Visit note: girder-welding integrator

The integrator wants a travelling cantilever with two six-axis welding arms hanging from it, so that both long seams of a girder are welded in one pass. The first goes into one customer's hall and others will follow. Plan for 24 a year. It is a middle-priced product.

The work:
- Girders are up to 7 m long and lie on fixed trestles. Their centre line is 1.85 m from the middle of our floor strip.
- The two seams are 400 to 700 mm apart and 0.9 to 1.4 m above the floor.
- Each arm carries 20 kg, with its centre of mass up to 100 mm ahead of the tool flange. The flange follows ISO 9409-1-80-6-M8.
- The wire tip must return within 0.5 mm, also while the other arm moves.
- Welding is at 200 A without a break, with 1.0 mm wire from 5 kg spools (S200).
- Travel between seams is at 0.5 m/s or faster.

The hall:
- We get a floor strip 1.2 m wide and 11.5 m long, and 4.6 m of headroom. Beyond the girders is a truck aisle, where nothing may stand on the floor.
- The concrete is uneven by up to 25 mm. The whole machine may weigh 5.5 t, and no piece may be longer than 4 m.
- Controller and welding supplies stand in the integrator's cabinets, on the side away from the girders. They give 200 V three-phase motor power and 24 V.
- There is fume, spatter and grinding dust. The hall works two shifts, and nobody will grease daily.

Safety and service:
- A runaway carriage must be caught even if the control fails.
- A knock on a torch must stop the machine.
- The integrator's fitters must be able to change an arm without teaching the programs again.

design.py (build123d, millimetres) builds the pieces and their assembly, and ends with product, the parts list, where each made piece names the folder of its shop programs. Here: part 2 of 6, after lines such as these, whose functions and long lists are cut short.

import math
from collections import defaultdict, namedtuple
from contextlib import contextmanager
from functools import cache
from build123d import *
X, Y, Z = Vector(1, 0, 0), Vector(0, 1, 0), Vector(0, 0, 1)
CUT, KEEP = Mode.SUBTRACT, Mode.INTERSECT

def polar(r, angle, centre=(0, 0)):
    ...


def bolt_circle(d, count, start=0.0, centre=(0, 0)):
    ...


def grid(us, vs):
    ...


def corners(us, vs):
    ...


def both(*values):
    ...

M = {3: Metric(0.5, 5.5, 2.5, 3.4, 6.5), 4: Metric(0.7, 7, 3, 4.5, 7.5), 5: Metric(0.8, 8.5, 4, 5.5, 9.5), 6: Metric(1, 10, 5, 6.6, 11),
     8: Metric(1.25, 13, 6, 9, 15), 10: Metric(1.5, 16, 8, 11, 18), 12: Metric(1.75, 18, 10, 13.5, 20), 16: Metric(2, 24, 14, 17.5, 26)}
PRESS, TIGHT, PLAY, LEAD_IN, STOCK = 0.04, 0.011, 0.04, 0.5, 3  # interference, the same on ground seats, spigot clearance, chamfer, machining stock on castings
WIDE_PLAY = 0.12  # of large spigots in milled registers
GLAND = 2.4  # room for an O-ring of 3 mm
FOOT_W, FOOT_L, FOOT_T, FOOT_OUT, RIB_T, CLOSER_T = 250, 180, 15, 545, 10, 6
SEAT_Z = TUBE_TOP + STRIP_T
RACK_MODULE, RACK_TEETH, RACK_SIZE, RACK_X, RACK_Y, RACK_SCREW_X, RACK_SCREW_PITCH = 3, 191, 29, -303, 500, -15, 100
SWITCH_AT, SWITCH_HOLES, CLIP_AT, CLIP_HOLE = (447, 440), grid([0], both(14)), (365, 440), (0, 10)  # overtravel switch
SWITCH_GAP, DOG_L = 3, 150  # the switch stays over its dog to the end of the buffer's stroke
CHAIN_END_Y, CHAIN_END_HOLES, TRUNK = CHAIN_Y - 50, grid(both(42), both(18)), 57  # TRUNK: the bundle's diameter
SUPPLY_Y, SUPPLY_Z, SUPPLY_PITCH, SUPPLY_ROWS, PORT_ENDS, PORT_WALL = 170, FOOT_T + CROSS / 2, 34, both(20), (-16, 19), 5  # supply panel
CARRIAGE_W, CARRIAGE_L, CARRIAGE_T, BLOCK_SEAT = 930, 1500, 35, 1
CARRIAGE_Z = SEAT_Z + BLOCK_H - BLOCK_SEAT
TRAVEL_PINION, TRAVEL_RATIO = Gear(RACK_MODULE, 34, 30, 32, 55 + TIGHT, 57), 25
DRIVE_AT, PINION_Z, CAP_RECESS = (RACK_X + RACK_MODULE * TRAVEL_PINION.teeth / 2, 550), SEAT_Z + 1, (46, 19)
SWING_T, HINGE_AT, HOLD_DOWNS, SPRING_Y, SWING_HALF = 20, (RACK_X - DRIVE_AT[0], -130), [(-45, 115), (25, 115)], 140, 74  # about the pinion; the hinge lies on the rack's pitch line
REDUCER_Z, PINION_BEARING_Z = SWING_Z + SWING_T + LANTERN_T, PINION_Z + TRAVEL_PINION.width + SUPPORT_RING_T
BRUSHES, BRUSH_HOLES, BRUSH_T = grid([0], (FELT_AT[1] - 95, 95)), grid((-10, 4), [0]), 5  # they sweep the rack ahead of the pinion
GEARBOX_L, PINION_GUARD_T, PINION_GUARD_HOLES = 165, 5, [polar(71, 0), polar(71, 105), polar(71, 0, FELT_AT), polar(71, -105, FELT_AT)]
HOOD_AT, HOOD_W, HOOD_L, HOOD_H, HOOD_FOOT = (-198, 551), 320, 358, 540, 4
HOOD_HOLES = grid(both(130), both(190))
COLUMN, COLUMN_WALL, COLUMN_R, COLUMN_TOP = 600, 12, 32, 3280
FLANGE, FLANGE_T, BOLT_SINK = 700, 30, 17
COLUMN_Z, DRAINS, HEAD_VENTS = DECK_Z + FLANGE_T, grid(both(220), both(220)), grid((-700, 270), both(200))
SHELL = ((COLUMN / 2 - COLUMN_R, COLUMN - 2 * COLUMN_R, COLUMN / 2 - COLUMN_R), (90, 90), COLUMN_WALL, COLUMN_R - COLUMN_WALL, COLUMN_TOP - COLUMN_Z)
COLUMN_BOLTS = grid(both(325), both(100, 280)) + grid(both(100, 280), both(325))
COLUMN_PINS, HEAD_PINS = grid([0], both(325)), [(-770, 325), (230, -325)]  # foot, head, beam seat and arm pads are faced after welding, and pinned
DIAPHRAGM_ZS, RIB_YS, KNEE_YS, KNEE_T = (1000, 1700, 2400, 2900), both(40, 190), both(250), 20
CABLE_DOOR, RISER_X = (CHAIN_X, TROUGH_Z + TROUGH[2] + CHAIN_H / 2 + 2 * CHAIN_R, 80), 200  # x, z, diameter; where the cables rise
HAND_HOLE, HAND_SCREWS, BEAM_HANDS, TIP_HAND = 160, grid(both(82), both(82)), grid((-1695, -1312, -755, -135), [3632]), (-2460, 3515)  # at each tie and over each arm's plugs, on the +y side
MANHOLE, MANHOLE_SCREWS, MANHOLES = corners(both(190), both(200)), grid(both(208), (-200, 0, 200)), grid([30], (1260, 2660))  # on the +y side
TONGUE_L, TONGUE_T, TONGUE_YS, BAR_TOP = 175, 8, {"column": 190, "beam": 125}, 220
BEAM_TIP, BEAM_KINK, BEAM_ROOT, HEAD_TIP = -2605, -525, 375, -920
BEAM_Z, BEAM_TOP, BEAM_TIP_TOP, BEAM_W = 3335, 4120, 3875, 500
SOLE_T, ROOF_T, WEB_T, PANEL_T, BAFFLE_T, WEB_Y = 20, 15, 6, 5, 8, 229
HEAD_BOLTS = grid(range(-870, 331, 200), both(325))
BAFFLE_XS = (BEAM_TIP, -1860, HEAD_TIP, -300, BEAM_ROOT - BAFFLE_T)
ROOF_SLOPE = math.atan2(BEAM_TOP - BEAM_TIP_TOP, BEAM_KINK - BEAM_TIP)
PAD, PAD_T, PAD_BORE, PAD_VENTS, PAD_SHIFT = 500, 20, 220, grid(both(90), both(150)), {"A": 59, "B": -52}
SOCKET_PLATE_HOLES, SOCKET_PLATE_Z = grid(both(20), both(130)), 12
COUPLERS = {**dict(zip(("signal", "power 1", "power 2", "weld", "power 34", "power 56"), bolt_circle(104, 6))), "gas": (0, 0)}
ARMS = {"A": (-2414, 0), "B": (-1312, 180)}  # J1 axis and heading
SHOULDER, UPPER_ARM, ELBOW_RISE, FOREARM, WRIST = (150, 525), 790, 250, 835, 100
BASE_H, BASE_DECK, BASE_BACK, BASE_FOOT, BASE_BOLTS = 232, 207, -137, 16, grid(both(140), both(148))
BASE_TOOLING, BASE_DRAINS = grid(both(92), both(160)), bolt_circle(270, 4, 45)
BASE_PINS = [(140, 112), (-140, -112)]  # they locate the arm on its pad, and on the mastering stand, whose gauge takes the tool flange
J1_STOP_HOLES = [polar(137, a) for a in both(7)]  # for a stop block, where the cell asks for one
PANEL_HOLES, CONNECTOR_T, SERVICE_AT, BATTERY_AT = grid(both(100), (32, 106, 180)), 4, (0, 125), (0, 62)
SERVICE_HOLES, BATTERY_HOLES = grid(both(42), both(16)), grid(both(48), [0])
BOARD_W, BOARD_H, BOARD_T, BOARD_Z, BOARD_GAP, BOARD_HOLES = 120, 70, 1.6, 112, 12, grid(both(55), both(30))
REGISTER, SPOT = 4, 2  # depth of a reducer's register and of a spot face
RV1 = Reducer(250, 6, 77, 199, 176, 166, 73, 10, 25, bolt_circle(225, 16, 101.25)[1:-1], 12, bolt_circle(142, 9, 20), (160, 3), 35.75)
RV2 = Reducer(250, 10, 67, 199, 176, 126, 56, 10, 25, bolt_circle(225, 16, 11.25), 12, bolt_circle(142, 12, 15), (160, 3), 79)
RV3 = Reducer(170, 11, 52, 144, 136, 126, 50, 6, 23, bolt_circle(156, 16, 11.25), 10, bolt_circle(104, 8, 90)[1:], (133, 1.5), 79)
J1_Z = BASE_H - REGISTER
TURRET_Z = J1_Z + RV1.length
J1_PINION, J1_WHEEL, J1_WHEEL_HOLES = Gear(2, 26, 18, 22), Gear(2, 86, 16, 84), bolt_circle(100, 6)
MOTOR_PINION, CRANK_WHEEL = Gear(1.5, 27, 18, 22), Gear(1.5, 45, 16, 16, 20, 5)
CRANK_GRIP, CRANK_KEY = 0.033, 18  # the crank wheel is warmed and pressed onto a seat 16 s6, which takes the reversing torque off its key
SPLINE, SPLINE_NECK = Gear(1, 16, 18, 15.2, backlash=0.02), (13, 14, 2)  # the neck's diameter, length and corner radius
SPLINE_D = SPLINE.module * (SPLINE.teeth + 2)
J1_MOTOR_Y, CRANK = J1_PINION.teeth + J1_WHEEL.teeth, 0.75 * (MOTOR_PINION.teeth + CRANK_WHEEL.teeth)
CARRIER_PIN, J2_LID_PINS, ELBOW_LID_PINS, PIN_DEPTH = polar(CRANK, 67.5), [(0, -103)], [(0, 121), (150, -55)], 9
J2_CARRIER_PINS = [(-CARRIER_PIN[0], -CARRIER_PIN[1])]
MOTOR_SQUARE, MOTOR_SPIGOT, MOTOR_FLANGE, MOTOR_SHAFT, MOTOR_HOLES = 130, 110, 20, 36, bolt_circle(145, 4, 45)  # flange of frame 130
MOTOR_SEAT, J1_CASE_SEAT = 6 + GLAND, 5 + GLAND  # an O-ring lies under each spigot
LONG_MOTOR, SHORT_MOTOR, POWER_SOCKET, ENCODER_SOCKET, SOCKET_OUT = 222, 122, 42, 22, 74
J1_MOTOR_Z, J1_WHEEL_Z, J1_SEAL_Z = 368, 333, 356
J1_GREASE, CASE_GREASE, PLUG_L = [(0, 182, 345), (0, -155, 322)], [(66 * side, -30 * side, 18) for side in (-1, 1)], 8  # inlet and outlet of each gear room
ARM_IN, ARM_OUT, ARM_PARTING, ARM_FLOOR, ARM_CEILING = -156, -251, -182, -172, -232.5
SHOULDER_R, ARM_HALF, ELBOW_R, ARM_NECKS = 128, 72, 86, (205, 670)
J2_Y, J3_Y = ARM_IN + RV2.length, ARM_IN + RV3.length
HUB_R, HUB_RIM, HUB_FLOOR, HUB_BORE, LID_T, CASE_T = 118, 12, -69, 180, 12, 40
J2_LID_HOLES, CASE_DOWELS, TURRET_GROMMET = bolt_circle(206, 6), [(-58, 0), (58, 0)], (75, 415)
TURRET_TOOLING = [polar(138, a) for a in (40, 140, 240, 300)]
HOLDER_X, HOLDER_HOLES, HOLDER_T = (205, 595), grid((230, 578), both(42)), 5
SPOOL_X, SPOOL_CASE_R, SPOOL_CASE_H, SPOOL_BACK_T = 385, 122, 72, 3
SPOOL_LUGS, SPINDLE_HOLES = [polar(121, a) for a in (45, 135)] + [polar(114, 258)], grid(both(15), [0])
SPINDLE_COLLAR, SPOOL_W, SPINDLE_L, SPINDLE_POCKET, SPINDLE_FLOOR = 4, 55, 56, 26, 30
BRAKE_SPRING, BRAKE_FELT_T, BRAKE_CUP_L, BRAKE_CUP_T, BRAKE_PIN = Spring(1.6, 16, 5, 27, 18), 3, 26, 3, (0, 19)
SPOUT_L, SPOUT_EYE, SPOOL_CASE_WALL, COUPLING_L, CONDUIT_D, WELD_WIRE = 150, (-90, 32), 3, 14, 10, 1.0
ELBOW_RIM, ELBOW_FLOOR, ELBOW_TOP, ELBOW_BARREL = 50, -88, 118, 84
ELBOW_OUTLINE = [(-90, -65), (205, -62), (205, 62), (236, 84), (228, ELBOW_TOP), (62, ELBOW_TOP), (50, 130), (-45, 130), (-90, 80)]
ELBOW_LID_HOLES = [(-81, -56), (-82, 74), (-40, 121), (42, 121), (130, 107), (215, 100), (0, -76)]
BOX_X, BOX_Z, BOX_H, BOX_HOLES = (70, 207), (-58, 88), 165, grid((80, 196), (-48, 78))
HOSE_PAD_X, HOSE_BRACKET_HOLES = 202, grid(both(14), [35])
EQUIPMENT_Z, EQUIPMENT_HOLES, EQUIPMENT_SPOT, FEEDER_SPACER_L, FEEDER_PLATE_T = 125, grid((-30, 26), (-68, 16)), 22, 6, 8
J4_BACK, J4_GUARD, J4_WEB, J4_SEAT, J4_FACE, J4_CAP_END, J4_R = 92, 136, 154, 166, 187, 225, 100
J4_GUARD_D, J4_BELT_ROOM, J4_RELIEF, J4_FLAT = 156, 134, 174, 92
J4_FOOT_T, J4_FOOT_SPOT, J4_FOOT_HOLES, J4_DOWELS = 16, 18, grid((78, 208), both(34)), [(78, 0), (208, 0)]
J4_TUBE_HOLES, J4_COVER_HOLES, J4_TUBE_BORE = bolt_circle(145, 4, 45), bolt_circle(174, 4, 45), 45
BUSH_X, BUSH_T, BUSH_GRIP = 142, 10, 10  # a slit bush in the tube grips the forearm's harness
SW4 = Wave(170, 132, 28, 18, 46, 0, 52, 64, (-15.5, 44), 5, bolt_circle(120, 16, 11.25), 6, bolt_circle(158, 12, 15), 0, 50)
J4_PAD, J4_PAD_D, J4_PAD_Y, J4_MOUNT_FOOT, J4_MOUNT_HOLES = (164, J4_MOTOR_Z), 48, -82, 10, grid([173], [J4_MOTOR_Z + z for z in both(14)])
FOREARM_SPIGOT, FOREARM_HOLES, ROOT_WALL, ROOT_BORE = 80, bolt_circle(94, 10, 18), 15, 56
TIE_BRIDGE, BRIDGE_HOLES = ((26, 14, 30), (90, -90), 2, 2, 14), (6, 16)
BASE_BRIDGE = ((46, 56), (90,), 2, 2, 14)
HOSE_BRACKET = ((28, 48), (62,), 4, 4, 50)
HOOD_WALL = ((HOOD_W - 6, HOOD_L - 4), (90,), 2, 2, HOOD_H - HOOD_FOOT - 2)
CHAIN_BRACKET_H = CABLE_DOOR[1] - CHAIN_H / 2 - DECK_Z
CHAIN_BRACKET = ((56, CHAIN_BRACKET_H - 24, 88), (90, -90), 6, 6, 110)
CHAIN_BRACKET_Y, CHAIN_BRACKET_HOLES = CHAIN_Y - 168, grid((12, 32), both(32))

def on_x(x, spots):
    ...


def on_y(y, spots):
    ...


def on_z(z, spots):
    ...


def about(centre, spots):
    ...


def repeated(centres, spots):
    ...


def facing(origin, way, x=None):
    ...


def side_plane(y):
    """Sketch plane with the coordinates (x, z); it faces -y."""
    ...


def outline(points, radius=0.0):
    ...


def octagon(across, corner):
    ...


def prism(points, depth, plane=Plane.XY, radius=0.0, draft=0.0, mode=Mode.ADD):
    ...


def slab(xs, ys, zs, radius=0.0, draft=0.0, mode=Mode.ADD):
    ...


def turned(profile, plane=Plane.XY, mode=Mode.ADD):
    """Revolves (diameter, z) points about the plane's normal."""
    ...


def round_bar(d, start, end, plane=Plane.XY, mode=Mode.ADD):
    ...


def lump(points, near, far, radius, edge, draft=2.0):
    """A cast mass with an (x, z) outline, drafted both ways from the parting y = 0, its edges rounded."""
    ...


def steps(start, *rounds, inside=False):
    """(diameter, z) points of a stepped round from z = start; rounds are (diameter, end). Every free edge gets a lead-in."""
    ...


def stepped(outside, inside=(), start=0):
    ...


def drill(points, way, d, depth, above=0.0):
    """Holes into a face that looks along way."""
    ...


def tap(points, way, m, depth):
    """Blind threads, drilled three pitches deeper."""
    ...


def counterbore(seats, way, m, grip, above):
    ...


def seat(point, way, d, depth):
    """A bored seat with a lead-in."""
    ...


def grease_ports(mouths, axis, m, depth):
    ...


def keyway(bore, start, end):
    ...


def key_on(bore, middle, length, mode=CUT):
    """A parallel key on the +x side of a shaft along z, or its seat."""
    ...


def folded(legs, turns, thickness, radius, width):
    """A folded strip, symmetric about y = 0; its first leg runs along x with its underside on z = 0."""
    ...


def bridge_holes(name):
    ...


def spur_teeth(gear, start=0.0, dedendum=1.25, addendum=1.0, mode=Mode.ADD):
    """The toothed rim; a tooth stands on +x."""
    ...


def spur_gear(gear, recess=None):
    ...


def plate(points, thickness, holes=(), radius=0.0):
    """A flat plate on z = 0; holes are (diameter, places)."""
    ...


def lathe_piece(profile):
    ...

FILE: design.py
def make_lubricator():
    return lathe_piece(stepped([(10, 0), (14, 55), (52, 120), (46, 138)], start=-12)[:-1] + [(0, 55), (4, 55), (4, -12)])


def make_rack_brush():
    """Hangs from z = 0. Its bristles reach into the gaps, and are drawn only to the tips of the teeth"""
    low = PINION_Z - CARRIAGE_Z
    with BuildPart() as brush:
        prism([(-28, 0), (11, 0), (11, -BRUSH_T), (-18, -BRUSH_T), (-18, low), (-28, low)], 14, side_plane(7))
        slab((HINGE_AT[0] + RACK_MODULE + 0.5, -28), both(4), (low, low + RACK_SIZE - 1))
        drill(on_z(0, BRUSH_HOLES), Z, M[5].hole, BRUSH_T)
    return brush.part


def make_travel_reducer_case():
    with BuildPart() as case:
        prism(octagon(120, 4), 15)
        turned(stepped([(MOTOR_SPIGOT - PLAY, 0), (116, 80), (112, GEARBOX_L - 25)], start=-10))
        prism(octagon(MOTOR_SQUARE, 10), 25, Plane.XY.offset(GEARBOX_L - 25).rotated((0, 0, 45)))
        turned([(0, -10), (45.1, -10), (45.1, 19.9), (90.1, 19.9), (90.1, 110.1), (50.1, 110.1), (50.1, GEARBOX_L - 7), (MOTOR_SPIGOT, GEARBOX_L - 7), (MOTOR_SPIGOT, GEARBOX_L), (0, GEARBOX_L)], mode=CUT)
        drill(on_z(15, MOTOR_HOLES), Z, M[8].hole, 15)
        drill(on_z(GEARBOX_L, bolt_circle(145, 4)), Z, 8, 20)
    return case.part


OUTPUT_END = PINION_Z + CAP_RECESS[1] + 1 - REDUCER_Z


def make_travel_reducer_output():
    shoulder = PINION_Z + TRAVEL_PINION.width + TRAVEL_PINION.hub_length - REDUCER_Z
    with BuildPart() as shaft:
        turned(stepped([(32 + 2 * TIGHT, shoulder), (45, 20), (90, 110)], start=OUTPUT_END))
        key_on(32, OUTPUT_END + 33, 63, Mode.ADD)
        drill([Vector(0, 0, OUTPUT_END)], -Z, 12, 28)
    return shaft.part


def make_travel_reducer_input():
    with BuildPart() as coupling:
        round_bar(50, 110.1, GEARBOX_L - MOTOR_SHAFT + MOTOR_PINION.width)
        round_bar(22, GEARBOX_L - MOTOR_SHAFT - 2, GEARBOX_L, mode=CUT)
        keyway(22, GEARBOX_L - MOTOR_SHAFT - 2, GEARBOX_L)
    return coupling.part


def make_hood_wall():
    with BuildPart() as wall:
        folded(*HOOD_WALL)
    return wall.part


HOOD_NOTCH = (130, 190, 50)  # from, to along the long leg, height


def make_hood_cable_wall():
    with BuildPart() as wall:
        folded(*HOOD_WALL)
        slab((HOOD_W - 10, HOOD_W), (HOOD_WALL[4] / 2 - HOOD_NOTCH[2], HOOD_H), (4 + HOOD_NOTCH[0], 4 + HOOD_NOTCH[1]), mode=CUT)
    return wall.part


def make_hood_lid():
    return plate(corners(both(HOOD_W / 2), both(HOOD_L / 2)), 2, radius=4)


def make_hood_foot():
    return plate(corners(both(HOOD_W / 2), (-16, 9)), HOOD_FOOT, [(M[6].hole, grid(both(HOOD_HOLES[-1][0]), [0]))], 3)


def make_chain_bracket():
    with BuildPart() as bracket:
        folded(*CHAIN_BRACKET)
        drill(on_z(0, CHAIN_BRACKET_HOLES), -Z, M[6].hole, CHAIN_BRACKET[2])
        drill(on_z(CHAIN_BRACKET_H, [(CHAIN_END_Y - CHAIN_BRACKET_Y + v, u) for u, v in CHAIN_END_HOLES]), Z, 6, CHAIN_BRACKET[2])
    return bracket.part


def make_cable_clip():
    with BuildPart() as clip:
        slab(both(5), (-3, 15), (0, 2), 2)
        turned(corners((4.6, 8), both(5)), facing((0, 0, 5), X))
        drill(on_z(2, [CLIP_HOLE]), Z, M[4].hole, 2)
    return clip.part


def make_overtravel_switch():
    with BuildPart() as switch:
        slab(both(10), both(20), (0, 8), 3)
        slab(both(10), both(9), (0, CARRIAGE_Z - SEAT_Z - SWITCH_GAP), 3)
        round_bar(16, -CARRIAGE_T - 10, 0)  # neck through the carriage
        drill(on_z(8, SWITCH_HOLES), Z, M[4].hole, 8)
    return switch.part


# ================================================================ column and beam

def make_column_foot():
    with BuildPart() as foot:
        add(plate(corners(*[both(FLANGE / 2)] * 2), FLANGE_T, [(7, DRAINS), (12, COLUMN_PINS)], 5))
        counterbore(on_z(FLANGE_T - BOLT_SINK, COLUMN_BOLTS), Z, 16, FLANGE_T, BOLT_SINK)
    return foot.part


def make_column_front_shell():
    with BuildPart() as shell:
        folded(*SHELL)
    return shell.part


def in_shell(spots):
    return [(z - (COLUMN_Z + COLUMN_TOP) / 2, COLUMN / 2 + x) for x, z in spots]


def make_column_rear_shell():
    with BuildPart() as shell:
        folded(*SHELL)
        for d, spots in ((CABLE_DOOR[2], [CABLE_DOOR[:2]]), (6, repeated(MANHOLES, MANHOLE_SCREWS))):
            drill(on_x(COLUMN / 2, in_shell(spots)), X, d, COLUMN_WALL)
        for centre in MANHOLES:
            prism(in_shell(about(centre, MANHOLE)), -COLUMN_WALL, Plane.YZ.offset(COLUMN / 2), 50, mode=CUT)
    return shell.part


def make_manhole_cover():
    return plate(corners(both(222), both(222)), 2, [(M[6].hole, MANHOLE_SCREWS)], 12)


def make_hand_hole_cover():
    return plate(corners(both(100), both(100)), 2, [(M[6].hole, HAND_SCREWS)], 12)


def make_column_diaphragm():
    """The bar between its two windows carries a tongue for the cable ties."""
    with BuildPart() as diaphragm:
        prism(octagon(COLUMN - 2 * COLUMN_WALL, 25), BAFFLE_T)
        for xs in ((-200, RISER_X - 50), (RISER_X - 30, 255)):
            slab(xs, both(230), (0, BAFFLE_T), 20, mode=CUT)
    return diaphragm.part


def make_tie_tongue():
    return plate(corners((0, TONGUE_L), both(12)), TONGUE_T)


def make_column_rib():
    return plate([(8, 0), (50, 0), (50, 22), (20, 100), (0, 100), (0, 8)], RIB_T)


def make_knee_gusset():
    reach = HEAD_TIP + COLUMN / 2
    return plate([(0, 0), (reach, 0), (reach, -78), (-104, -400), (0, -400)], KNEE_T)


def make_column_head():
    with BuildPart() as head:
        add(plate(corners((HEAD_TIP, BEAM_ROOT), both(FLANGE / 2)), FLANGE_T, [(7, HEAD_VENTS), (12, HEAD_PINS)], 5))
        slab(both(260), both(150), (0, FLANGE_T), 40, mode=CUT)
        counterbore(on_z(BOLT_SINK, HEAD_BOLTS), -Z, 16, FLANGE_T, BOLT_SINK)
    return head.part


def make_beam_seat():
    thickness = BEAM_Z - COLUMN_TOP - FLANGE_T
    with BuildPart() as seat_plate:
        add(plate(corners((HEAD_TIP, BEAM_ROOT), both(FLANGE / 2)), thickness, [(16, HEAD_BOLTS), (12, HEAD_PINS), (7, HEAD_VENTS)], 5))
        slab((HEAD_TIP + 120, 270), both(170), (0, thickness), 40, mode=CUT)
    return seat_plate.part


def make_beam_sole():
    axes = [(x, 0) for x, _ in ARMS.values()]
    with BuildPart() as sole:
        add(plate(corners((BEAM_TIP, BEAM_ROOT), both(BEAM_W / 2)), SOLE_T, [(PAD_BORE, axes), (20, repeated(axes, BASE_BOLTS))]))
        slab((-240, 260), both(150), (0, SOLE_T), 40, mode=CUT)
    return sole.part


def under_roof(x):
    return BEAM_TOP - ROOF_T - max(0, BEAM_KINK - x) * math.tan(ROOF_SLOPE)


def make_beam_front_web(holes=()):
    return plate([(BEAM_TIP, BEAM_Z + SOLE_T), (BEAM_ROOT, BEAM_Z + SOLE_T), *[(x, under_roof(x)) for x in (BEAM_ROOT, BEAM_KINK, BEAM_TIP)]], WEB_T, holes)


def make_beam_rear_web():
    hands = [*BEAM_HANDS, TIP_HAND]
    return make_beam_front_web([(HAND_HOLE, hands), (6, repeated(hands, HAND_SCREWS))])


def make_beam_front_panel():
    with BuildPart() as panel:
        prism([(-2560, 3411), (327, 3411), (327, 4058), (-520, 4058), (-2560, 3812)], PANEL_T)
        prism([(-2360, 3527), (-358, 3527), (-358, 3935), (-535, 3935), (-2360, 3719)], PANEL_T, mode=CUT)
        prism(corners((-243, 204), (3527, 3935)), PANEL_T, mode=CUT)
    return panel.part


def make_beam_rear_panel():
    with BuildPart() as panel:
        add(make_beam_front_panel())
        drill(on_z(PANEL_T, [TIP_HAND]), Z, HAND_HOLE, PANEL_T)
        drill(on_z(PANEL_T, about(TIP_HAND, HAND_SCREWS)), Z, 10, PANEL_T)
    return panel.part


def baffle(x, open_for_cables=True):
    height = under_roof(x) - BEAM_Z - SOLE_T
    with BuildPart() as wall:
        prism(corners(both(WEB_Y), (0, height)), BAFFLE_T)
        for vs in ((60, BAR_TOP - 20), (BAR_TOP, height - 60)) * open_for_cables:
            slab(both(WEB_Y - 60), vs, (0, BAFFLE_T), 30, mode=CUT)
    return wall.part


def make_beam_tip_plate():
    return baffle(BAFFLE_XS[0], False)


def make_beam_outer_diaphragm():
    return baffle(BAFFLE_XS[1])


def make_beam_middle_diaphragm():
    return baffle(BAFFLE_XS[2])


def make_beam_inner_diaphragm():
    return baffle(BAFFLE_XS[3])


def make_beam_root_plate():
    return baffle(BAFFLE_XS[4], False)


def make_beam_level_roof():
    return plate(corners((BEAM_KINK, BEAM_ROOT), both(BEAM_W / 2)), ROOF_T)


def make_beam_sloping_roof():
    return plate(corners((round((BEAM_TIP - BEAM_KINK) / math.cos(ROOF_SLOPE)) + 2, 0), both(BEAM_W / 2)), ROOF_T)


def arm_pad(shift):
    pins = [(x, -y) for x, y in BASE_PINS]  # the arm hangs upside down
    return plate(corners((shift - PAD / 2, shift + PAD / 2), both(PAD / 2 - 15)), PAD_T, [(PAD_BORE, [(0, 0)]), (16, BASE_BOLTS), (10, pins), (7, PAD_VENTS)], 5)


def make_outer_arm_pad():
    return arm_pad(PAD_SHIFT["A"])


def make_inner_arm_pad():
    return arm_pad(PAD_SHIFT["B"])


def make_socket_plate():
    half = [(30, -139), (74, -50), (74, 50), (30, 139)]
    return plate(half + [(-x, -y) for x, y in half], PORT_WALL, [(M[5].hole, SOCKET_PLATE_HOLES), (23.5, COUPLERS.values())], 8)


def make_bulkhead(nose):
    """A coupler, stud or union for a 23.5 mm hole; nose is the diameter of its two ends."""
    low, high = PORT_ENDS
    return lathe_piece([(0, low), (nose, low), (nose, -4), (31, -4), (31, 0), (23, 0), (23, 10), (nose, 10), (nose, high), (0, high)])


# ================================================================ arm: base and J1

CABLE_PIPE = stepped([(90 - WIDE_PLAY, 4), (70, J1_SEAL_Z + 12 - J1_Z + 4)], [(62, J1_SEAL_Z + 12 - J1_Z + 4)])


@cache
def base_skin():
    with BuildPart() as skin:
        turned([(0, -STOCK), (338, -STOCK), (328, 125), (310, 210), (316, 213), (315, 228), (300, BASE_H + STOCK), (0, BASE_H + STOCK)])
        slab((-200, BASE_BACK), both(200), (-STOCK, 205), mode=CUT)
        with BuildPart() as box:  # connector box
            prism([(BASE_BACK, 8), (-98, 8), (-56, 200), (BASE_BACK, 200)], 268, side_plane(134))
            chamfer([e for e in box.edges() if abs(e.center().Y) > 100 and e.center().Z > 10], 12)
        prism([(-177, -STOCK), (177, -STOCK), (172, 125), (162, 216), (-162, 216), (-172, 125)], 14, Plane.YZ)  # side ribs
        prism([(-112, 10), (-97, 10), (-55, 201), (-70, 201)], 304, side_plane(152))  # ribs along the box's edges
        prism(corners((-122, -62), (187, 201)), 282, side_plane(141))
        for ys in ((70, 172), (-172, -70)):
            slab((52, 164), ys, (-STOCK, 25), 14, 8)
            slab((-172, -50), ys, (-STOCK, 19), 14, 8)
    return skin.part


@cache
def base_room():
    with BuildPart() as room:
        turned([(0, -10), (308, -10), (304, 125), (288, BASE_DECK - 6), (278, BASE_DECK), (56, BASE_DECK), (56, BASE_H + 10), (0, BASE_H + 10)])
        slab((-200, BASE_BACK + 14), both(200), (-10, BASE_H), mode=CUT)
        for ys in ((120, 170), (-170, -120)):  # lugs for the socket plate
            slab(both(30), ys, (SOCKET_PLATE_Z, SOCKET_PLATE_Z + 18), 8, mode=CUT)
        prism(corners(both(88), (34, 178)), 50, Plane.YZ.offset(BASE_BACK - 10), 12)
    return room.part


def make_base():
    with BuildPart() as base:
        add(base_skin())
        add(base_room(), mode=CUT)
        slab(both(200), both(200), (0, BASE_H), mode=KEEP)
        seat((0, 0, BASE_H), Z, RV1.carrier, REGISTER)
        seat((0, 0, J1_Z), Z, 90, 4)
        round_bar(62, BASE_DECK, J1_Z, mode=CUT)
        counterbore(on_z(BASE_DECK + SPOT, RV1.carrier_holes), -Z, 12, 30, SPOT)
        counterbore(on_z(BASE_FOOT, BASE_BOLTS), Z, 16, BASE_FOOT, 12)
        drill(on_z(0, BASE_TOOLING), -Z, 7, 30)
        drill(on_z(0, BASE_PINS), -Z, 10, 14)
        tap(on_z(BASE_H, J1_STOP_HOLES), Z, 12, 15)
        drill(on_z(BASE_H, BASE_DRAINS), Z, 7, 30)
        drill(on_x(BASE_BACK, PANEL_HOLES), -X, 5, 9)
        drill(on_x(BASE_BACK, PANEL_HOLES), -X, 4.2, 11)
        tap(on_z(BASE_DECK, bridge_holes("base")), -Z, 4, 8)
        tap(on_z(SOCKET_PLATE_Z, SOCKET_PLATE_HOLES), -Z, 5, 11)
    return base.part


def make_connector_plate():
    with BuildPart() as panel:
        add(plate(corners(both(110), (22, 190)), CONNECTOR_T, [(M[5].hole, PANEL_HOLES), (4, about(SERVICE_AT, SERVICE_HOLES) + about(BATTERY_AT, BATTERY_HOLES)),
                                                            (3, about((0, BOARD_Z), BOARD_HOLES)), (12, about(BATTERY_AT, [(0, -18)]))], 8))
        prism(about(SERVICE_AT, corners(both(33), both(17))), CONNECTOR_T, radius=3, mode=CUT)
    return panel.part


def make_service_socket():
    """Heavy-duty socket with its cap and two levers; a spare, with no wires."""
    with BuildPart() as socket:
        slab(both(48), both(22), (0, 5), 4)
        slab(both(36), both(22), (5, 40), 5)
        for y in both(25):
            slab(both(30), (y - 3, y + 3), (14, 52), 2)
        drill(on_z(5, SERVICE_HOLES), Z, M[4].hole, 5)
    return socket.part


def make_battery_box():
    with BuildPart() as box:
        slab(both(55), both(12), (0, 5), 4)
        slab(both(40), both(28), (0, 24), 5)
        drill(on_z(5, BATTERY_HOLES), Z, M[4].hole, 5)
    return box.part


def make_encoder_board():
    return plate(corners(both(BOARD_W / 2), both(BOARD_H / 2)), BOARD_T, [(3.2, BOARD_HOLES)])


def make_board_spacer():
    with BuildPart() as spacer:
        prism(bolt_circle(6.3, 6), BOARD_GAP)
        round_bar(3, -CONNECTOR_T, 0)
        drill([Vector(0, 0, BOARD_GAP)], Z, 3, 8)
    return spacer.part


def make_cable_pipe():
    return lathe_piece(CABLE_PIPE)


def bridge(strip):
    with BuildPart() as piece:
        folded(*strip)
        drill(on_z(0, grid(BRIDGE_HOLES, [0])), -Z, M[4].hole, strip[2])
    return piece.part


def make_tie_bridge():
    return bridge(TIE_BRIDGE)


def make_base_tie_bracket():
    return bridge(BASE_BRIDGE)


def carrier_outline(rv, gap=0.0):
    """The waist between the two main bearings holds the discs and the pin ring."""
    d, near, far = rv.carrier - WIDE_PLAY + 2 * gap, rv.start + 12 + gap, rv.length - 12 - gap
    return [(d, near), (rv.waist + 2 * gap, near), (rv.waist + 2 * gap, far), (d, far)]


def reducer_case(rv):
    with BuildPart() as case:
        turned([(0, rv.start), *steps(rv.start, (rv.outside, rv.start + 13), (rv.outside - 2, rv.length - 18), (rv.outside, rv.length), (rv.spigot - WIDE_PLAY, rv.length + 5)), (0, rv.length + 5)])
        bore = carrier_outline(rv, 0.05)
        turned([(0, 0), (bore[0][0], 0), *bore, (bore[0][0], rv.length + 5), (0, rv.length + 5)], mode=CUT)
        counterbore(on_z(rv.length - rv.case_grip, rv.case_holes), -Z, rv.case_m, rv.case_grip, rv.length)
        for side in (X, -X):  # its own grease plugs
            prism(bolt_circle(4.6, 6), -3, facing(side * (rv.outside / 2 - 1) + Z * (rv.length - 22), side), mode=CUT)
    return case.part

def reducer_carrier(rv):
    with BuildPart() as carrier:
        d, edge = rv.carrier - WIDE_PLAY, 2.1 if rv is RV3 else LEAD_IN  # the small one's O-ring lies in this chamfer, outside the crank
        turned([(rv.bore + 6, 0), (d - 2 * edge, 0), (d, edge), *carrier_outline(rv), (d, rv.length), (rv.bore + 24, rv.length), (rv.bore + 8, rv.length - 7), (rv.bore, rv.length - 20), (rv.bore, 3)])
        if rv is not RV3:
            turned(corners((rv.o_ring[0] - 1, rv.o_ring[0] + 7), (0, GLAND)), mode=CUT)
        drill(on_z(0, rv.carrier_holes), -Z, rv.carrier_m, 20)
        if rv is RV1:
            turned([(0, 44.95), (104.1, 44.95), (104.1, 60.05), (96.1, 60.05), (96.1, rv.length), (0, rv.length)], mode=CUT)
        else:
            turned([(0, 0), (23.1, 0), (23.1, 22.05), (12.1, 22.05), (12.1, 29.95), (16.1, 29.95), (16.1, 45.05), (0, 45.05)], Plane((0, CRANK, 0)), CUT)
            drill(on_z(0, [CARRIER_PIN]), -Z, 5 + PLAY, 8)
    return carrier.part


def make_j1_reducer_input():
    top = J1_WHEEL_Z - J1_Z
    with BuildPart() as sleeve:
        turned(stepped([(104, 60), (96, top - 14), (112, top), (J1_WHEEL.bore - PLAY, top + 8)], [(74, top + 8)], 45))
        drill(on_z(top, J1_WHEEL_HOLES), Z, 5, 12)
    return sleeve.part


def make_reducer_crank():
    with BuildPart() as crank:
        turned([(0, 20), (SPLINE.bore, 20), (SPLINE.bore, 0), (21, 0), (23, 1), (23, 22), (12, 22), (12, 30), (16, 30), (16, 45), (0, 45)])
        spur_teeth(SPLINE._replace(width=20, backlash=0), dedendum=0.6, addendum=1.2, mode=CUT)
    return crank.part


def make_j1_wheel():
    with BuildPart() as wheel:
        add(spur_gear(J1_WHEEL))
        drill(on_z(J1_WHEEL.width, J1_WHEEL_HOLES), Z, M[5].hole, J1_WHEEL.width)
    return wheel.part


def make_j1_pinion():
    return spur_gear(J1_PINION)


def motor_stator(length):
    """Frame 130; the shaft points to -z, the sockets to +x."""
    with BuildPart() as stator:
        prism(octagon(MOTOR_SQUARE, 8), MOTOR_FLANGE)
        prism(octagon(MOTOR_SQUARE - 2, 38), length)
        turned(stepped([(MOTOR_SPIGOT - PLAY, 1)], start=-6))
        for z, d in ((POWER_SOCKET, 26), (length - ENCODER_SOCKET, 16)):
            slab((0, SOCKET_OUT - 6), both(18), (z - 17, z + 17))
            round_bar(d, 0, SOCKET_OUT, facing((0, 0, z), X))
        turned([(0, -6), (30.1, -6), (30.1, 23.95), (71, 23.95), (71, length - 39.95), (20.1, length - 39.95), (20.1, length - 30), (84, length - 30), (84, length), (0, length)], mode=CUT)
        drill(on_z(MOTOR_FLANGE, MOTOR_HOLES), Z, M[8].hole, MOTOR_FLANGE)
    return stator.part


def motor_rotor(length):
    with BuildPart() as rotor:
        turned(stepped([(22 + 2 * TIGHT, MOTOR_PINION.width - MOTOR_SHAFT), (30, 24), (70, length - 40), (20, length + 15)], start=-MOTOR_SHAFT))
        key_on(22, 9 - MOTOR_SHAFT, 16, Mode.ADD)
        drill([Vector(0, 0, -MOTOR_SHAFT)], -Z, 6.8, 19)  # centre thread, DIN 332: it draws the pinion on, and spares the bearings
    return rotor.part


def make_motor_brake():
    return lathe_piece([(20.2, -30), (84, -30), (84, -12), (70, -12), (70, -6), (84, -6), (84, 0), (20.2, 0)])


def make_motor_encoder():
    with BuildPart() as encoder:
        turned([(20.2, 0), (96, 0), (96, 14), (90, 16), (88, 40), (74, 48), (0, 48), (0, 16), (20.2, 16)])
        for xs in ((-36, -24), (-18, -6)):  # bars across the cap, and flutes round it
            slab(xs, both(24), (40, 53), 4)
        drill(on_z(48, bolt_circle(92, 12, 15)), Z, 10, 26)
    return encoder.part


# ================================================================ arm: turret and J2

J2_AXIS = facing((SHOULDER[0], 0, SHOULDER[1]), Y)
J2_LID = stepped([(HUB_BORE - WIDE_PLAY, 0), (224, LID_T)], start=-3)


@cache
def turret_skin():
    with BuildPart() as skin:
        turned([(0, TURRET_Z - STOCK), (304, TURRET_Z - STOCK), (310, 310), (310, 331), (296, 338), (288, 356), (200, 366), (0, 372)])
        add(lump([(-115, 340), (201, 340), (201, 398), (-115, 398)], 42, -100, 10, 5))  # deck
        add(lump([(100, 312), (196, 312), (196, 362), (100, 362)], 60, -70, 10, 5))  # chin
        add(lump([(-166, 318), (-120, 318), (-120, 358), (-166, 358)], 22, -22, 8, 4))  # lug for a J1 stop; none is fitted, the controller ends the range
        add(lump([(-73, 308), (73, 308), (73, 375), (-73, 375)], 182, -20, 8, 3, 1))  # J1 motor pad
        add(lump([(-93, 380), (36, 380), (36, 585), (-30, 585), (-66, 558), (-93, 495)], 41, -66, 20, 12))  # cable tower
        for xs, zs, far in (((-30, -12), (362, 396), -106), ((-30, -12), (390, 456), -76), ((-84, -16), (447, 459), -72), ((-20, 198), (362, 374), -104)):  # its ribs
            add(lump(corners(xs, zs), 10, far, 5, 2, 1))
        add(lump([(10, 370), (196, 370), (214, 425), (258, 482), (150, 590), (10, 575)], 9, -86, 16, 6))  # neck
        turned([(0, J2_Y - REGISTER - STOCK), (2 * HUB_R - 18, J2_Y - REGISTER - STOCK), (2 * HUB_R - 5, J2_Y + 2), (2 * HUB_R, 0), (2 * HUB_R - 2, HUB_RIM + STOCK), (0, HUB_RIM + STOCK)], J2_AXIS)
        drill(on_z(TURRET_Z - STOCK, [polar(164, 270 + a) for a in both(21)]), -Z, 30, 40)  # notches in the flange
        for xs in ((-66, -38), (-28, 28), (38, 66)):  # pockets in the motor pad
            prism(corners(xs, (315, 333)), 6, side_plane(183), 5, 10, CUT)
    return skin.part


@cache
def turret_room():
    with BuildPart() as room:
        turned([(0, TURRET_Z - 10), (176, TURRET_Z - 10), (176, J1_SEAL_Z - STOCK), (76, J1_SEAL_Z - STOCK), (76, 372), (56, 392), (0, 392)])
        prism([(-80, 384), (182, 384), (200, 440), (150, 560), (-30, 568), (-58, 546), (-80, 490)], 53, side_plane(-1), 14)
        prism([(-78, 386), (26, 386), (26, 560), (-30, 566), (-56, 544), (-78, 490)], 40, side_plane(30), 14)
        turned([(0, J2_Y - 15), (RV2.bore + 8, J2_Y - 15), (RV2.bore + 8, HUB_FLOOR - 4), (RV2.bore + 16, HUB_FLOOR), (HUB_BORE - 12, HUB_FLOOR), (HUB_BORE - 6, HUB_FLOOR + 4), (HUB_BORE - 6, HUB_RIM + 10), (0, HUB_RIM + 10)], J2_AXIS)
    return room.part


def make_turret():
    hub = lambda y, spots=((0, 0),): on_y(y, about(SHOULDER, spots))
    with BuildPart() as turret:
        add(turret_skin())
        add(turret_room(), mode=CUT)
        round_bar(400, TURRET_Z - 10, TURRET_Z, mode=CUT)
        seat((0, 0, TURRET_Z), -Z, RV1.spigot, J1_CASE_SEAT)
        round_bar(182, TURRET_Z, J1_SEAL_Z, mode=CUT)
        seat((0, 0, J1_SEAL_Z), -Z, 85, 8)
        tap(on_z(TURRET_Z, RV1.case_holes), -Z, 10, 18)
        slab(both(80), (J1_MOTOR_Y - 67, 200), (J1_MOTOR_Z, 380), mode=CUT)
        seat((0, J1_MOTOR_Y, J1_MOTOR_Z), Z, MOTOR_SPIGOT, MOTOR_SEAT)
        drill([Vector(0, J1_MOTOR_Y, J1_MOTOR_Z)], Z, 62, MOTOR_SHAFT + 3)
        tap(on_z(J1_MOTOR_Z, about((0, J1_MOTOR_Y), MOTOR_HOLES)), Z, 8, 12)
        round_bar(2 * HUB_R, J2_Y - REGISTER - STOCK, J2_Y - REGISTER, J2_AXIS, CUT)
        round_bar(2 * HUB_R + 2, HUB_RIM, HUB_RIM + 40, J2_AXIS, CUT)
        seat(*hub(J2_Y - REGISTER), -Y, RV2.carrier, REGISTER)
        seat(*hub(HUB_RIM), Y, HUB_BORE, 4)
        counterbore(hub(HUB_FLOOR - SPOT, RV2.carrier_holes), Y, 12, 30, SPOT)
        drill(hub(HUB_FLOOR, [(0, -CRANK)]), Y, 25, 30)
        tap(hub(HUB_RIM, J2_LID_HOLES), Y, 6, 10)
        drill(hub(J2_Y, J2_CARRIER_PINS), -Y, 5, PIN_DEPTH + 1)
        drill(hub(HUB_RIM, J2_LID_PINS), Y, 5, PIN_DEPTH + 1)
        tap(on_y(HUB_FLOOR, bridge_holes("turret")), Y, 4, 8)
        drill(on_y(9, [TURRET_GROMMET]), Y, 24, 12)
        drill(on_z(TURRET_Z, TURRET_TOOLING), -Z, 7, 100)
        grease_ports(J1_GREASE, Y, 8, 66)
    return turret.part


def make_j2_lid():
    with BuildPart() as lid:
        turned(J2_LID)
        drill(on_z(LID_T, J2_LID_HOLES), Z, M[6].hole, LID_T)
        drill(on_z(0, J2_LID_PINS), -Z, 5.1, 8)
        gear_case_seat(LID_T + 3)
    return lid.part


def gear_case_seat(thickness):
    """What a lid needs for its gear case and for the bearing of the crank's shaft, which lies toward -y."""
    drill(on_z(LID_T, MOTOR_HOLES), Z, 8, thickness)
    drill(on_z(LID_T, CASE_DOWELS), Z, 5, thickness)
    seat((0, -CRANK, LID_T), Z, 30, 7)
    drill([Vector(0, -CRANK, LID_T)], Z, 27, thickness)


GEAR_CASE_OUTLINE = [(66, 66), (-66, 66), (-66, -66), (-26, -100), (26, -100), (66, -66)]
CASE_BEVEL, CASE_BEVEL_EDGE = 15, Vector(0, -68, CASE_T)


def make_gear_case():
    with BuildPart() as case:
        prism(GEAR_CASE_OUTLINE, CASE_T, radius=12)
        prism(corners(both(80), (-50, 0)), 15, Plane(CASE_BEVEL_EDGE).rotated((CASE_BEVEL, 0, 0)), mode=CUT)
        drill([Vector(0, -CRANK, 0)], -Z, 76, 25)
        seat((0, 0, CASE_T), Z, MOTOR_SPIGOT, MOTOR_SEAT)
        round_bar(84, 0, CASE_T, mode=CUT)
        drill(on_z(CASE_T, MOTOR_HOLES), Z, M[8].hole, CASE_T)
        drill(on_z(0, CASE_DOWELS), -Z, 5.1, 9)
        grease_ports(CASE_GREASE, X, 8, 44)
    return case.part


def make_motor_pinion():
    return spur_gear(MOTOR_PINION)


def make_crank_wheel():
    return spur_gear(CRANK_WHEEL)


def crank_shaft(span):
    """From the reducer's face to the top of the lid is span. Gives the blank's profile and the key seats (bore, middle, length)."""
    end = span + CRANK_WHEEL.width + CRANK_WHEEL.hub_length
    bearing_seat = steps(-SPLINE.width, (SPLINE_D, SPLINE_NECK[1]), (20, span - 7), (17 + TIGHT, span))[:-1]
    wheel_seat = steps(span - LEAD_IN, (CRANK_WHEEL.bore + CRANK_GRIP, end))[1:]
    return [*bearing_seat, *wheel_seat, (0, end), (0, -SPLINE.width)], [(CRANK_WHEEL.bore, (span + end) / 2, CRANK_KEY)]


J2_SHAFT, J3_SHAFT = crank_shaft(HUB_RIM + LID_T - J2_Y), crank_shaft(ELBOW_RIM + LID_T - J3_Y)


def keyed_shaft(profile, keys):
    with BuildPart() as shaft:
        turned(profile)
        for key in keys:
            key_on(*key)
    return shaft.part


def splined_shaft(profile, keys):
    d, length, radius = SPLINE_NECK
    with BuildPart() as shaft:
        add(keyed_shaft(profile, keys))
        revolve(Plane.XZ * outline(corners((d / 2, d), (0, length)), radius), Axis.Z, mode=CUT)
        with BuildPart(mode=CUT):
            round_bar(SPLINE_D + 1, -SPLINE.width, radius)
            spur_teeth(SPLINE._replace(width=SPLINE.width + radius), -SPLINE.width, addendum=1.1, mode=CUT)
    return shaft.part


def make_j2_input_shaft():
    return splined_shaft(*J2_SHAFT)


def make_j3_input_shaft():
    return splined_shaft(*J3_SHAFT)


# ================================================================ arm: upper arm and wire spool

SPINDLE = stepped([(70, SPINDLE_COLLAR), (50, SPINDLE_L)])
BRAKE_CUP = stepped([(SPINDLE_POCKET - 0.2, 0), (70, BRAKE_CUP_T)], [(M[8].hole, BRAKE_CUP_T - BRAKE_CUP_L), (21, BRAKE_CUP_T)], -BRAKE_CUP_L)
ARM_PLUGS, ARM_WINDOW = grid((114, 697), [0]), corners((248, 560), both(49))


def arm_outline(inset):
    """Two hubs, each with straight flanks to the parallel middle."""
    big, small = polar(SHOULDER_R - inset, 73), polar(ELBOW_R - inset, 97, (UPPER_ARM, 0))
    top = [big, (ARM_NECKS[0], ARM_HALF - inset), (ARM_NECKS[1], ARM_HALF - inset), small]
    with BuildSketch() as sketch:
        with BuildLine():
            Polyline(*[(u, -v) for u, v in top])
            ThreePointArc((small[0], -small[1]), (UPPER_ARM + ELBOW_R - inset, 0), small)
            Polyline(*top[::-1])
            ThreePointArc(big, (inset - SHOULDER_R, 0), (big[0], -big[1]))
        make_face()
    return sketch.sketch


@cache
def upper_arm_skin():
    outer, sunk = side_plane(ARM_OUT), side_plane(ARM_OUT + 8)
    with BuildPart() as skin:
        loft([side_plane(y) * arm_outline(inset) for y, inset in ((ARM_IN + STOCK, 1), (ARM_PARTING, 0), (ARM_OUT + 16, 2), (ARM_OUT + 5, 6), (ARM_OUT, 14))], ruled=True)
        waist = lambda x, y: Plane.YZ.offset(x) * outline([(y - 20, -76), (y, -50), (y, 50), (y - 20, 76), (y + 40, 76), (y + 40, -76)])
        loft([waist(190, ARM_IN + 24), waist(232, ARM_IN - 4), waist(648, ARM_IN - 4), waist(690, ARM_IN + 24)], ruled=True, mode=CUT)
        turned([(0, -8), (172, -8), (182, 1), (0, 1)], outer, CUT)  # dished hub with three ribs
        for angle in (0, 120, 240):
            prism([polar(8, angle + 90), polar(8, angle - 90), polar(94, angle - 5), polar(94, angle + 5)], 7, sunk, draft=15)
        for xs, zs in (((128, 198), both(33)), ((602, 686), both(30)), ((724, 785), both(30)), ((795, 840), both(42)),
                       ((108, 198), (42, 55)), ((108, 198), (-55, -42)), ((602, 792), (40, 54)), ((602, 792), (-54, -40))):
            prism(corners(xs, zs), -8, outer, 6, 15, CUT)
        for boss in on_y(ARM_OUT + 8, [(0, 0), polar(57, 120), polar(57, 240), (UPPER_ARM, 0)]):
            turned([(0, 0), (40, 0), (32, 8), (0, 8)], facing(boss, -Y))
    return skin.part


@cache
def upper_arm_room():
    with BuildPart() as room:
        prism([(0, 90), (210, 58), (UPPER_ARM, 62), (UPPER_ARM, -62), (210, -58), (0, -90)], ARM_FLOOR - ARM_CEILING, side_plane(ARM_FLOOR))
        fillet([edge for edge in room.edges() if edge.length > 200], 10)
        for x, d in ((0, 200), (UPPER_ARM, 132)):
            round_bar(d, ARM_CEILING, ARM_FLOOR, facing((x, 0, 0), Y))
            round_bar(110, ARM_FLOOR, ARM_IN + 10, facing((x, 0, 0), Y))
        prism(ARM_WINDOW, 30, side_plane(ARM_CEILING), 14)
    return room.part


def make_upper_arm():
    with BuildPart() as arm:
        add(upper_arm_skin())
        add(upper_arm_room(), mode=CUT)
        slab((-200, 1000), (ARM_IN, 0), both(200), mode=CUT)
        for x, rv, depth in ((0, RV2, 23), (UPPER_ARM, RV3, 14)):
            seat((x, ARM_IN, 0), Y, rv.spigot, 6)
            tap(on_y(ARM_IN, about((x, 0), rv.case_holes)), Y, rv.case_m, depth)
        tap(on_y(ARM_OUT, HOLDER_HOLES), -Y, 6, 14)
        tap(on_y(ARM_OUT, ARM_PLUGS), -Y, 8, 12)
        drill(on_y(ARM_FLOOR, bridge_holes("arm")), -Y, 4, 7)
        drill(on_y(ARM_FLOOR, bridge_holes("arm")), -Y, 3.3, 9)
    return arm.part


def make_spool_holder_plate():
    return plate(corners(HOLDER_X, both(57)), HOLDER_T, [(M[6].hole, HOLDER_HOLES + about((SPOOL_X, 0), SPINDLE_HOLES))], 8)


def make_spool_support_plate():
    with BuildPart() as support:
        round_bar(208, 0, SPOOL_BACK_T)
        slab((-130, 145), both(55), (0, SPOOL_BACK_T), 4)
        for u, v in SPOOL_LUGS:
            angle = math.degrees(math.atan2(v, u))
            prism([polar(90, angle - 8), polar(9.5, angle - 45, (u, v)), polar(9.5, angle + 45, (u, v)), polar(90, angle + 8)], SPOOL_BACK_T, radius=4)
        drill(on_z(SPOOL_BACK_T, SPOOL_LUGS), Z, M[4].hole, SPOOL_BACK_T)
        drill(on_z(SPOOL_BACK_T, SPINDLE_HOLES), Z, M[6].hole, SPOOL_BACK_T)
    return support.part


def make_spool_spindle():
    with BuildPart() as spindle:
        turned(SPINDLE)
        tap(on_z(0, SPINDLE_HOLES), -Z, 6, 15)
        seat((0, 0, SPINDLE_L), Z, SPINDLE_POCKET, SPINDLE_L - SPINDLE_FLOOR)
        tap([Vector(0, 0, SPINDLE_FLOOR)], Z, 8, 22)
        drill(on_z(SPINDLE_L, [BRAKE_PIN]), Z, 4, 11)
    return spindle.part


def make_spool_brake_cup():
    with BuildPart() as cup:
        turned(BRAKE_CUP)
        drill(on_z(BRAKE_CUP_T, [BRAKE_PIN]), Z, M[4].hole, BRAKE_CUP_T)
    return cup.part


def make_spool_brake_spring():
    return lathe_piece(corners((BRAKE_SPRING.outer - 2 * BRAKE_SPRING.wire, BRAKE_SPRING.outer), (0, BRAKE_SPRING.fitted_length)))


def make_wire_spool():
    """S200 to ISO 544."""
    return lathe_piece([(51, 0), (200, 0), (200, 4), (104, 4), (104, SPOOL_W - 4), (200, SPOOL_W - 4), (200, SPOOL_W), (51, SPOOL_W)])


def make_wire_coil():
    return lathe_piece(corners((104, 184), (4, SPOOL_W - 4)))


def make_spool_brake_felt():
    return lathe_piece(corners((52, 70), (0, BRAKE_FELT_T)))


def make_conduit_coupling():
    """The conduit plugs in at +z. The ceramic bell at the other end takes the wire from the full coil and from the empty one."""
    with BuildPart() as coupling:
        turned(stepped([(12, 0), (16, COUPLING_L)], start=-11))
        prism(bolt_circle(22, 6), 5)
        round_bar(2, -11, COUPLING_L, mode=CUT)
        fillet(coupling.edges().group_by(Axis.Z)[0].sort_by(SortBy.LENGTH)[0], 4)
    return coupling.part


def make_spool_case():
    with BuildPart() as case:
        for wall, mode in ((0, Mode.ADD), (SPOOL_CASE_WALL, CUT)):
            r, top = SPOOL_CASE_R - wall, SPOOL_CASE_H + 3 - wall
            turned([(0, 0), (2 * r, 0), (2 * r, top - 9), (2 * r - 18, top), (0, top)], mode=mode)
            prism([(wall - 126, 0), (-60 - wall, 0), (-60 - wall, top), (wall - 117, top), (wall - 126, top - 9)], SPOUT_L - 2 * wall, Plane.YZ.offset(wall), mode=mode)  # spout
        turned(corners((210, 2 * SPOOL_CASE_R - 2), (0, 3)))
        slab((20, 149), (-125, -61), (0, 3))
        round_bar(210, 0, 3, mode=CUT)
        revolve(Plane.XZ.rotated((0, 0, -94)) * outline(corners((100, SPOOL_CASE_R - 3), (0, 3))), Axis.Z, 78, mode=CUT)  # the rim passes over the threaded wire
        drill(on_x(SPOUT_L, [SPOUT_EYE]), X, M[12].hole, SPOOL_CASE_WALL)
        for lug in on_z(0, SPOOL_LUGS):
            round_bar(17, 0, SPOOL_CASE_H - 8, Plane(lug))
        drill(on_z(0, SPOOL_LUGS), -Z, 5, 10)
    return case.part


# ================================================================ arm: elbow, J3 and J4

J4_AXIS = facing((0, 0, ELBOW_RISE), X)
CAP_FLOOR, CAP_L = J4_SEAT + SW4.length - J4_FACE, J4_CAP_END - J4_FACE
J4_CAP = [(196, 1), (196, 5), (186, 34), (178, CAP_L), *steps(1, (SW4.outside, CAP_FLOOR), (54, CAP_L - 5.5), (FOREARM_SPIGOT, CAP_L), inside=True)[::-1]]
J4_TUBE = [(54, 0), *steps(0, (J4_GUARD_D - WIDE_PLAY, 4)), (52, 4), (49, 5.5), (49, 96), (48, 97), (46.5, 97), (J4_TUBE_BORE, 95), (J4_TUBE_BORE, 5), (48, 1.5)]
FEEDER_SPACER = stepped([(20, FEEDER_SPACER_L)], [(M[8].hole, FEEDER_SPACER_L)])


@cache
def elbow_skin():
    raw = [(x, z + 6 * (z == ELBOW_TOP)) for x, z in ELBOW_OUTLINE]
    rim, face = ELBOW_RIM + STOCK, J3_Y - REGISTER - STOCK
    with BuildPart() as skin:
        prism(raw, rim + 100, side_plane(rim), draft=1)
        chamfer(skin.edges().group_by(Axis.Y)[0], 8)
        turned([(0, face), (2 * ELBOW_BARREL - 14, face), (2 * ELBOW_BARREL - 6, face + 8), (2 * ELBOW_BARREL, rim), (0, rim)], facing((0, 0, 0), Y))
        prism([(134, -48), (146, -48), (178, 38), (176, 106), (164, 106), (166, 40)], 6, side_plane(-99), 3, 10)  # rib and bosses on the arm's side
        for boss in on_y(-99, [(123, 21), (100, 53)]):
            turned([(0, 0), (30, 0), (25, 6), (0, 6)], facing(boss, -Y))
        prism(corners(both(32), (14, 62)), 10, Plane.YZ.offset(HOSE_PAD_X), 6.5, mode=CUT)
    return skin.part


@cache
def elbow_room():
    with BuildPart() as room:
        prism([(-73, -48), (192, -48), (192, 96), (48, 96), (36, 113), (-36, 113), (-73, 72)], ELBOW_RIM + 10 - ELBOW_FLOOR, side_plane(ELBOW_RIM + 10), 10)
        turned([(0, J3_Y - 15), (RV3.bore + 8, J3_Y - 15), (RV3.bore + 8, ELBOW_FLOOR - 4), (RV3.bore + 16, ELBOW_FLOOR), (134, ELBOW_FLOOR), (134, ELBOW_RIM + 10), (0, ELBOW_RIM + 10)], facing((0, 0, 0), Y))
        slab((92, 184), (-36, 39), (90, ELBOW_TOP + 14), 5)
        round_bar(J4_PAD_D, ELBOW_FLOOR, J4_PAD_Y + STOCK, facing(*on_y(0, [J4_PAD]), Y), CUT)  # pad for the J4 motor's mount
    return room.part


def make_elbow_casing():
    with BuildPart() as casing:
        add(elbow_skin())
        add(elbow_room(), mode=CUT)
        slab((-200, 300), (J3_Y - REGISTER, ELBOW_RIM), both(200), mode=KEEP)
        slab((62, 300), both(200), (ELBOW_TOP, 200), mode=CUT)
        seat((0, J3_Y - REGISTER, 0), -Y, RV3.carrier, REGISTER)
        counterbore(on_y(ELBOW_FLOOR - SPOT, RV3.carrier_holes), Y, 10, 30, SPOT)
        drill(on_y(ELBOW_FLOOR, [(0, CRANK)]), Y, 22, 30)
        tap(on_y(ELBOW_RIM, ELBOW_LID_HOLES), Y, 6, 15)
        drill(on_y(J3_Y, [CARRIER_PIN]), -Y, 5, PIN_DEPTH + 1)
        drill(on_y(ELBOW_RIM, ELBOW_LID_PINS), Y, 5, PIN_DEPTH + 1)
        tap(on_y(ELBOW_FLOOR, bridge_holes("elbow")), Y, 4, 7)
        drill(on_y(J4_PAD_Y, [J4_PAD]), Y, J4_PAD_D + 2, 0, STOCK)
        tap(on_y(J4_PAD_Y, J4_MOUNT_HOLES), Y, 6, 10)
        tap(on_z(ELBOW_TOP, J4_FOOT_HOLES), Z, 8, 16)
        drill(on_z(ELBOW_TOP, J4_DOWELS), Z, 5, 10)
        drill(on_x(HOSE_PAD_X, HOSE_BRACKET_HOLES), X, 6, 10)
        drill(on_z(EQUIPMENT_Z, EQUIPMENT_HOLES), Z, EQUIPMENT_SPOT, 0, 6)
        drill(on_z(EQUIPMENT_Z, EQUIPMENT_HOLES), Z, 8, 14)
    return casing.part


def flipped(spots):
    """(x, z) places as seen on a plate that faces +y."""
    return [(u, -v) for u, v in spots]


def make_elbow_lid():
    with BuildPart() as lid:
        prism(flipped(ELBOW_OUTLINE), LID_T, radius=6)
        round_bar(2 * ELBOW_BARREL, 0, LID_T)
        prism(flipped(corners((92, 184), (-40, 70))), LID_T, radius=12, mode=CUT)
        drill(on_z(LID_T, flipped(ELBOW_LID_HOLES)), Z, M[6].hole, LID_T)
        drill(on_z(LID_T, flipped(BOX_HOLES)), Z, 4, LID_T)
        drill(on_z(0, flipped(ELBOW_LID_PINS)), -Z, 5.1, 8)
        gear_case_seat(LID_T)
    return lid.part


def make_plug_cover():
    """Covers the plugs of the J3 motor, and the window through which the J4 belt is tensioned."""
    ys = [-z for z in BOX_Z[::-1]]
    with BuildPart() as cover:
        slab(BOX_X, ys, (0, BOX_H), 8)
        fillet(cover.edges().group_by(Axis.Z)[-1], 5)
        slab((BOX_X[0] + 3, BOX_X[1] - 3), (ys[0] + 3, ys[1] - 3), (0, BOX_H - 3), 5, mode=CUT)
        slab((BOX_X[0], BOX_X[0] + 5), both(16), (0, BOX_H - 8), mode=CUT)
        for post in on_z(0, flipped(BOX_HOLES)):
            round_bar(17, 0, BOX_H - 2, Plane(post))
        drill(on_z(8, flipped(BOX_HOLES)), Z, M[4].hole, 8)
        drill(on_z(8, flipped(BOX_HOLES)), Z, 9, 0, BOX_H)
    return cover.part


def make_hose_bracket():
    """For the hoses of a water-cooled torch; none are fitted."""
    with BuildPart() as bracket:
        folded(*HOSE_BRACKET)
        drill(on_z(0, [(10, y) for y, _ in HOSE_BRACKET_HOLES]), -Z, M[6].hole, HOSE_BRACKET[2])
    return bracket.part


@cache
def j4_housing_skin():
    with BuildPart() as skin:
        round_bar(2 * J4_R, J4_BACK - STOCK, J4_FACE + STOCK, J4_AXIS)
        slab((0, 300), both(J4_FLAT), (0, 400), mode=KEEP)
        add(lump([(94, 126), (186, 126), (186, 200), (94, 200)], 48, -54, 8, 4))  # neck
        add(lump([(66, ELBOW_TOP - 5), (222, ELBOW_TOP - 5), (222, 138), (66, 138)], 49, -56, 6, 3))  # foot
        for x in (112, 150):
            add(lump([(x - 9, 130), (x + 9, 130), (x + 9, 215), (x - 9, 215)], 74, -74, 7, 3))  # ribs
        for x in (126, 154):  # ribs across the flat
            prism(corners((x - 5, x + 5), [ELBOW_RISE + z for z in both(44)]), -13, side_plane(84), 4, 5)
        slab((J4_FACE - 14, J4_FACE - 2), both(7), (ELBOW_RISE + J4_R - 2, ELBOW_RISE + J4_R + 6), 3, 10)  # lug for the zero mark
    return skin.part


@cache
def j4_housing_room():
    with BuildPart() as room:
        turned([(0, J4_BACK - 10), (150, J4_BACK - 10), (150, J4_GUARD - 2 * STOCK), (128, J4_GUARD - 2 * STOCK), (128, J4_WEB - STOCK), (84, J4_WEB - STOCK),
                (84, J4_SEAT + STOCK), (126, J4_SEAT + STOCK), (126, J4_FACE + 10), (0, J4_FACE + 10)], J4_AXIS)
        slab((99, 128), both(30), (ELBOW_TOP - 12, 200), 6)  # way for the cables
        for end, top in ((J4_WEB, 215), (178, 170)):  # way for the belt
            slab((J4_GUARD - 1, end), both(41), (ELBOW_TOP - 12, top), 2)
    return room.part


def make_j4_housing():
    axis = lambda x, spots=((0, 0),): on_x(x, about((0, ELBOW_RISE), spots))
    with BuildPart() as housing:
        add(j4_housing_skin())
        add(j4_housing_room(), mode=CUT)
        slab((0, 300), both(100), (100, ELBOW_TOP), mode=CUT)
        for xs in ((J4_BACK - 10, J4_BACK), (J4_FACE, J4_FACE + 10)):
            round_bar(2 * J4_R + 4, *xs, J4_AXIS, CUT)
        seat(*axis(J4_BACK), -X, J4_GUARD_D, J4_GUARD - J4_BACK)
        round_bar(J4_BELT_ROOM, J4_BACK, J4_WEB, J4_AXIS, CUT)
        drill(axis(J4_FACE), X, J4_RELIEF, STOCK)
        seat(*axis(J4_FACE - STOCK), X, SW4.hub, J4_FACE - STOCK - J4_SEAT)
        counterbore(axis(J4_WEB + 5, SW4.hub_holes), -X, 5, J4_SEAT - J4_WEB, 5)
        tap(axis(J4_BACK, J4_COVER_HOLES), -X, 4, 9)
        tap(axis(J4_GUARD, J4_TUBE_HOLES), -X, 4, 8)
        drill(on_z(ELBOW_TOP, J4_FOOT_HOLES), -Z, M[8].hole, J4_FOOT_T)
        drill(on_z(ELBOW_TOP + J4_FOOT_T, J4_FOOT_HOLES), Z, J4_FOOT_SPOT, 0, 6)
        drill(on_z(ELBOW_TOP, J4_DOWELS), -Z, 5.1, 9)
    return housing.part


def make_j4_output_cap():
    """Turns with the forearm, which it joins to the J4 unit's flange."""
    with BuildPart() as cap:
        turned(J4_CAP)
        slab(both(J4_FLAT), both(J4_R), (0, CAP_L), mode=KEEP)
        drill(on_z(CAP_L, SW4.flange_holes), Z, 6, CAP_L - CAP_FLOOR)
        counterbore(on_z(CAP_FLOOR + 6.5, FOREARM_HOLES), -Z, 6, CAP_L, 6.5)
    return cap.part


def make_j4_cable_tube():
    with BuildPart() as tube:
        turned(J4_TUBE)
        drill(on_z(0, J4_TUBE_HOLES), -Z, M[4].hole, 4)
    return tube.part


def make_j4_cable_bush():
    with BuildPart() as bush:
        round_bar(J4_TUBE_BORE + 0.6, 0, BUSH_T)
        round_bar(BUSH_GRIP, 0, BUSH_T, mode=CUT)
        slab((-J4_TUBE_BORE, 0), both(0.5), (0, BUSH_T), mode=CUT)
    return bush.part
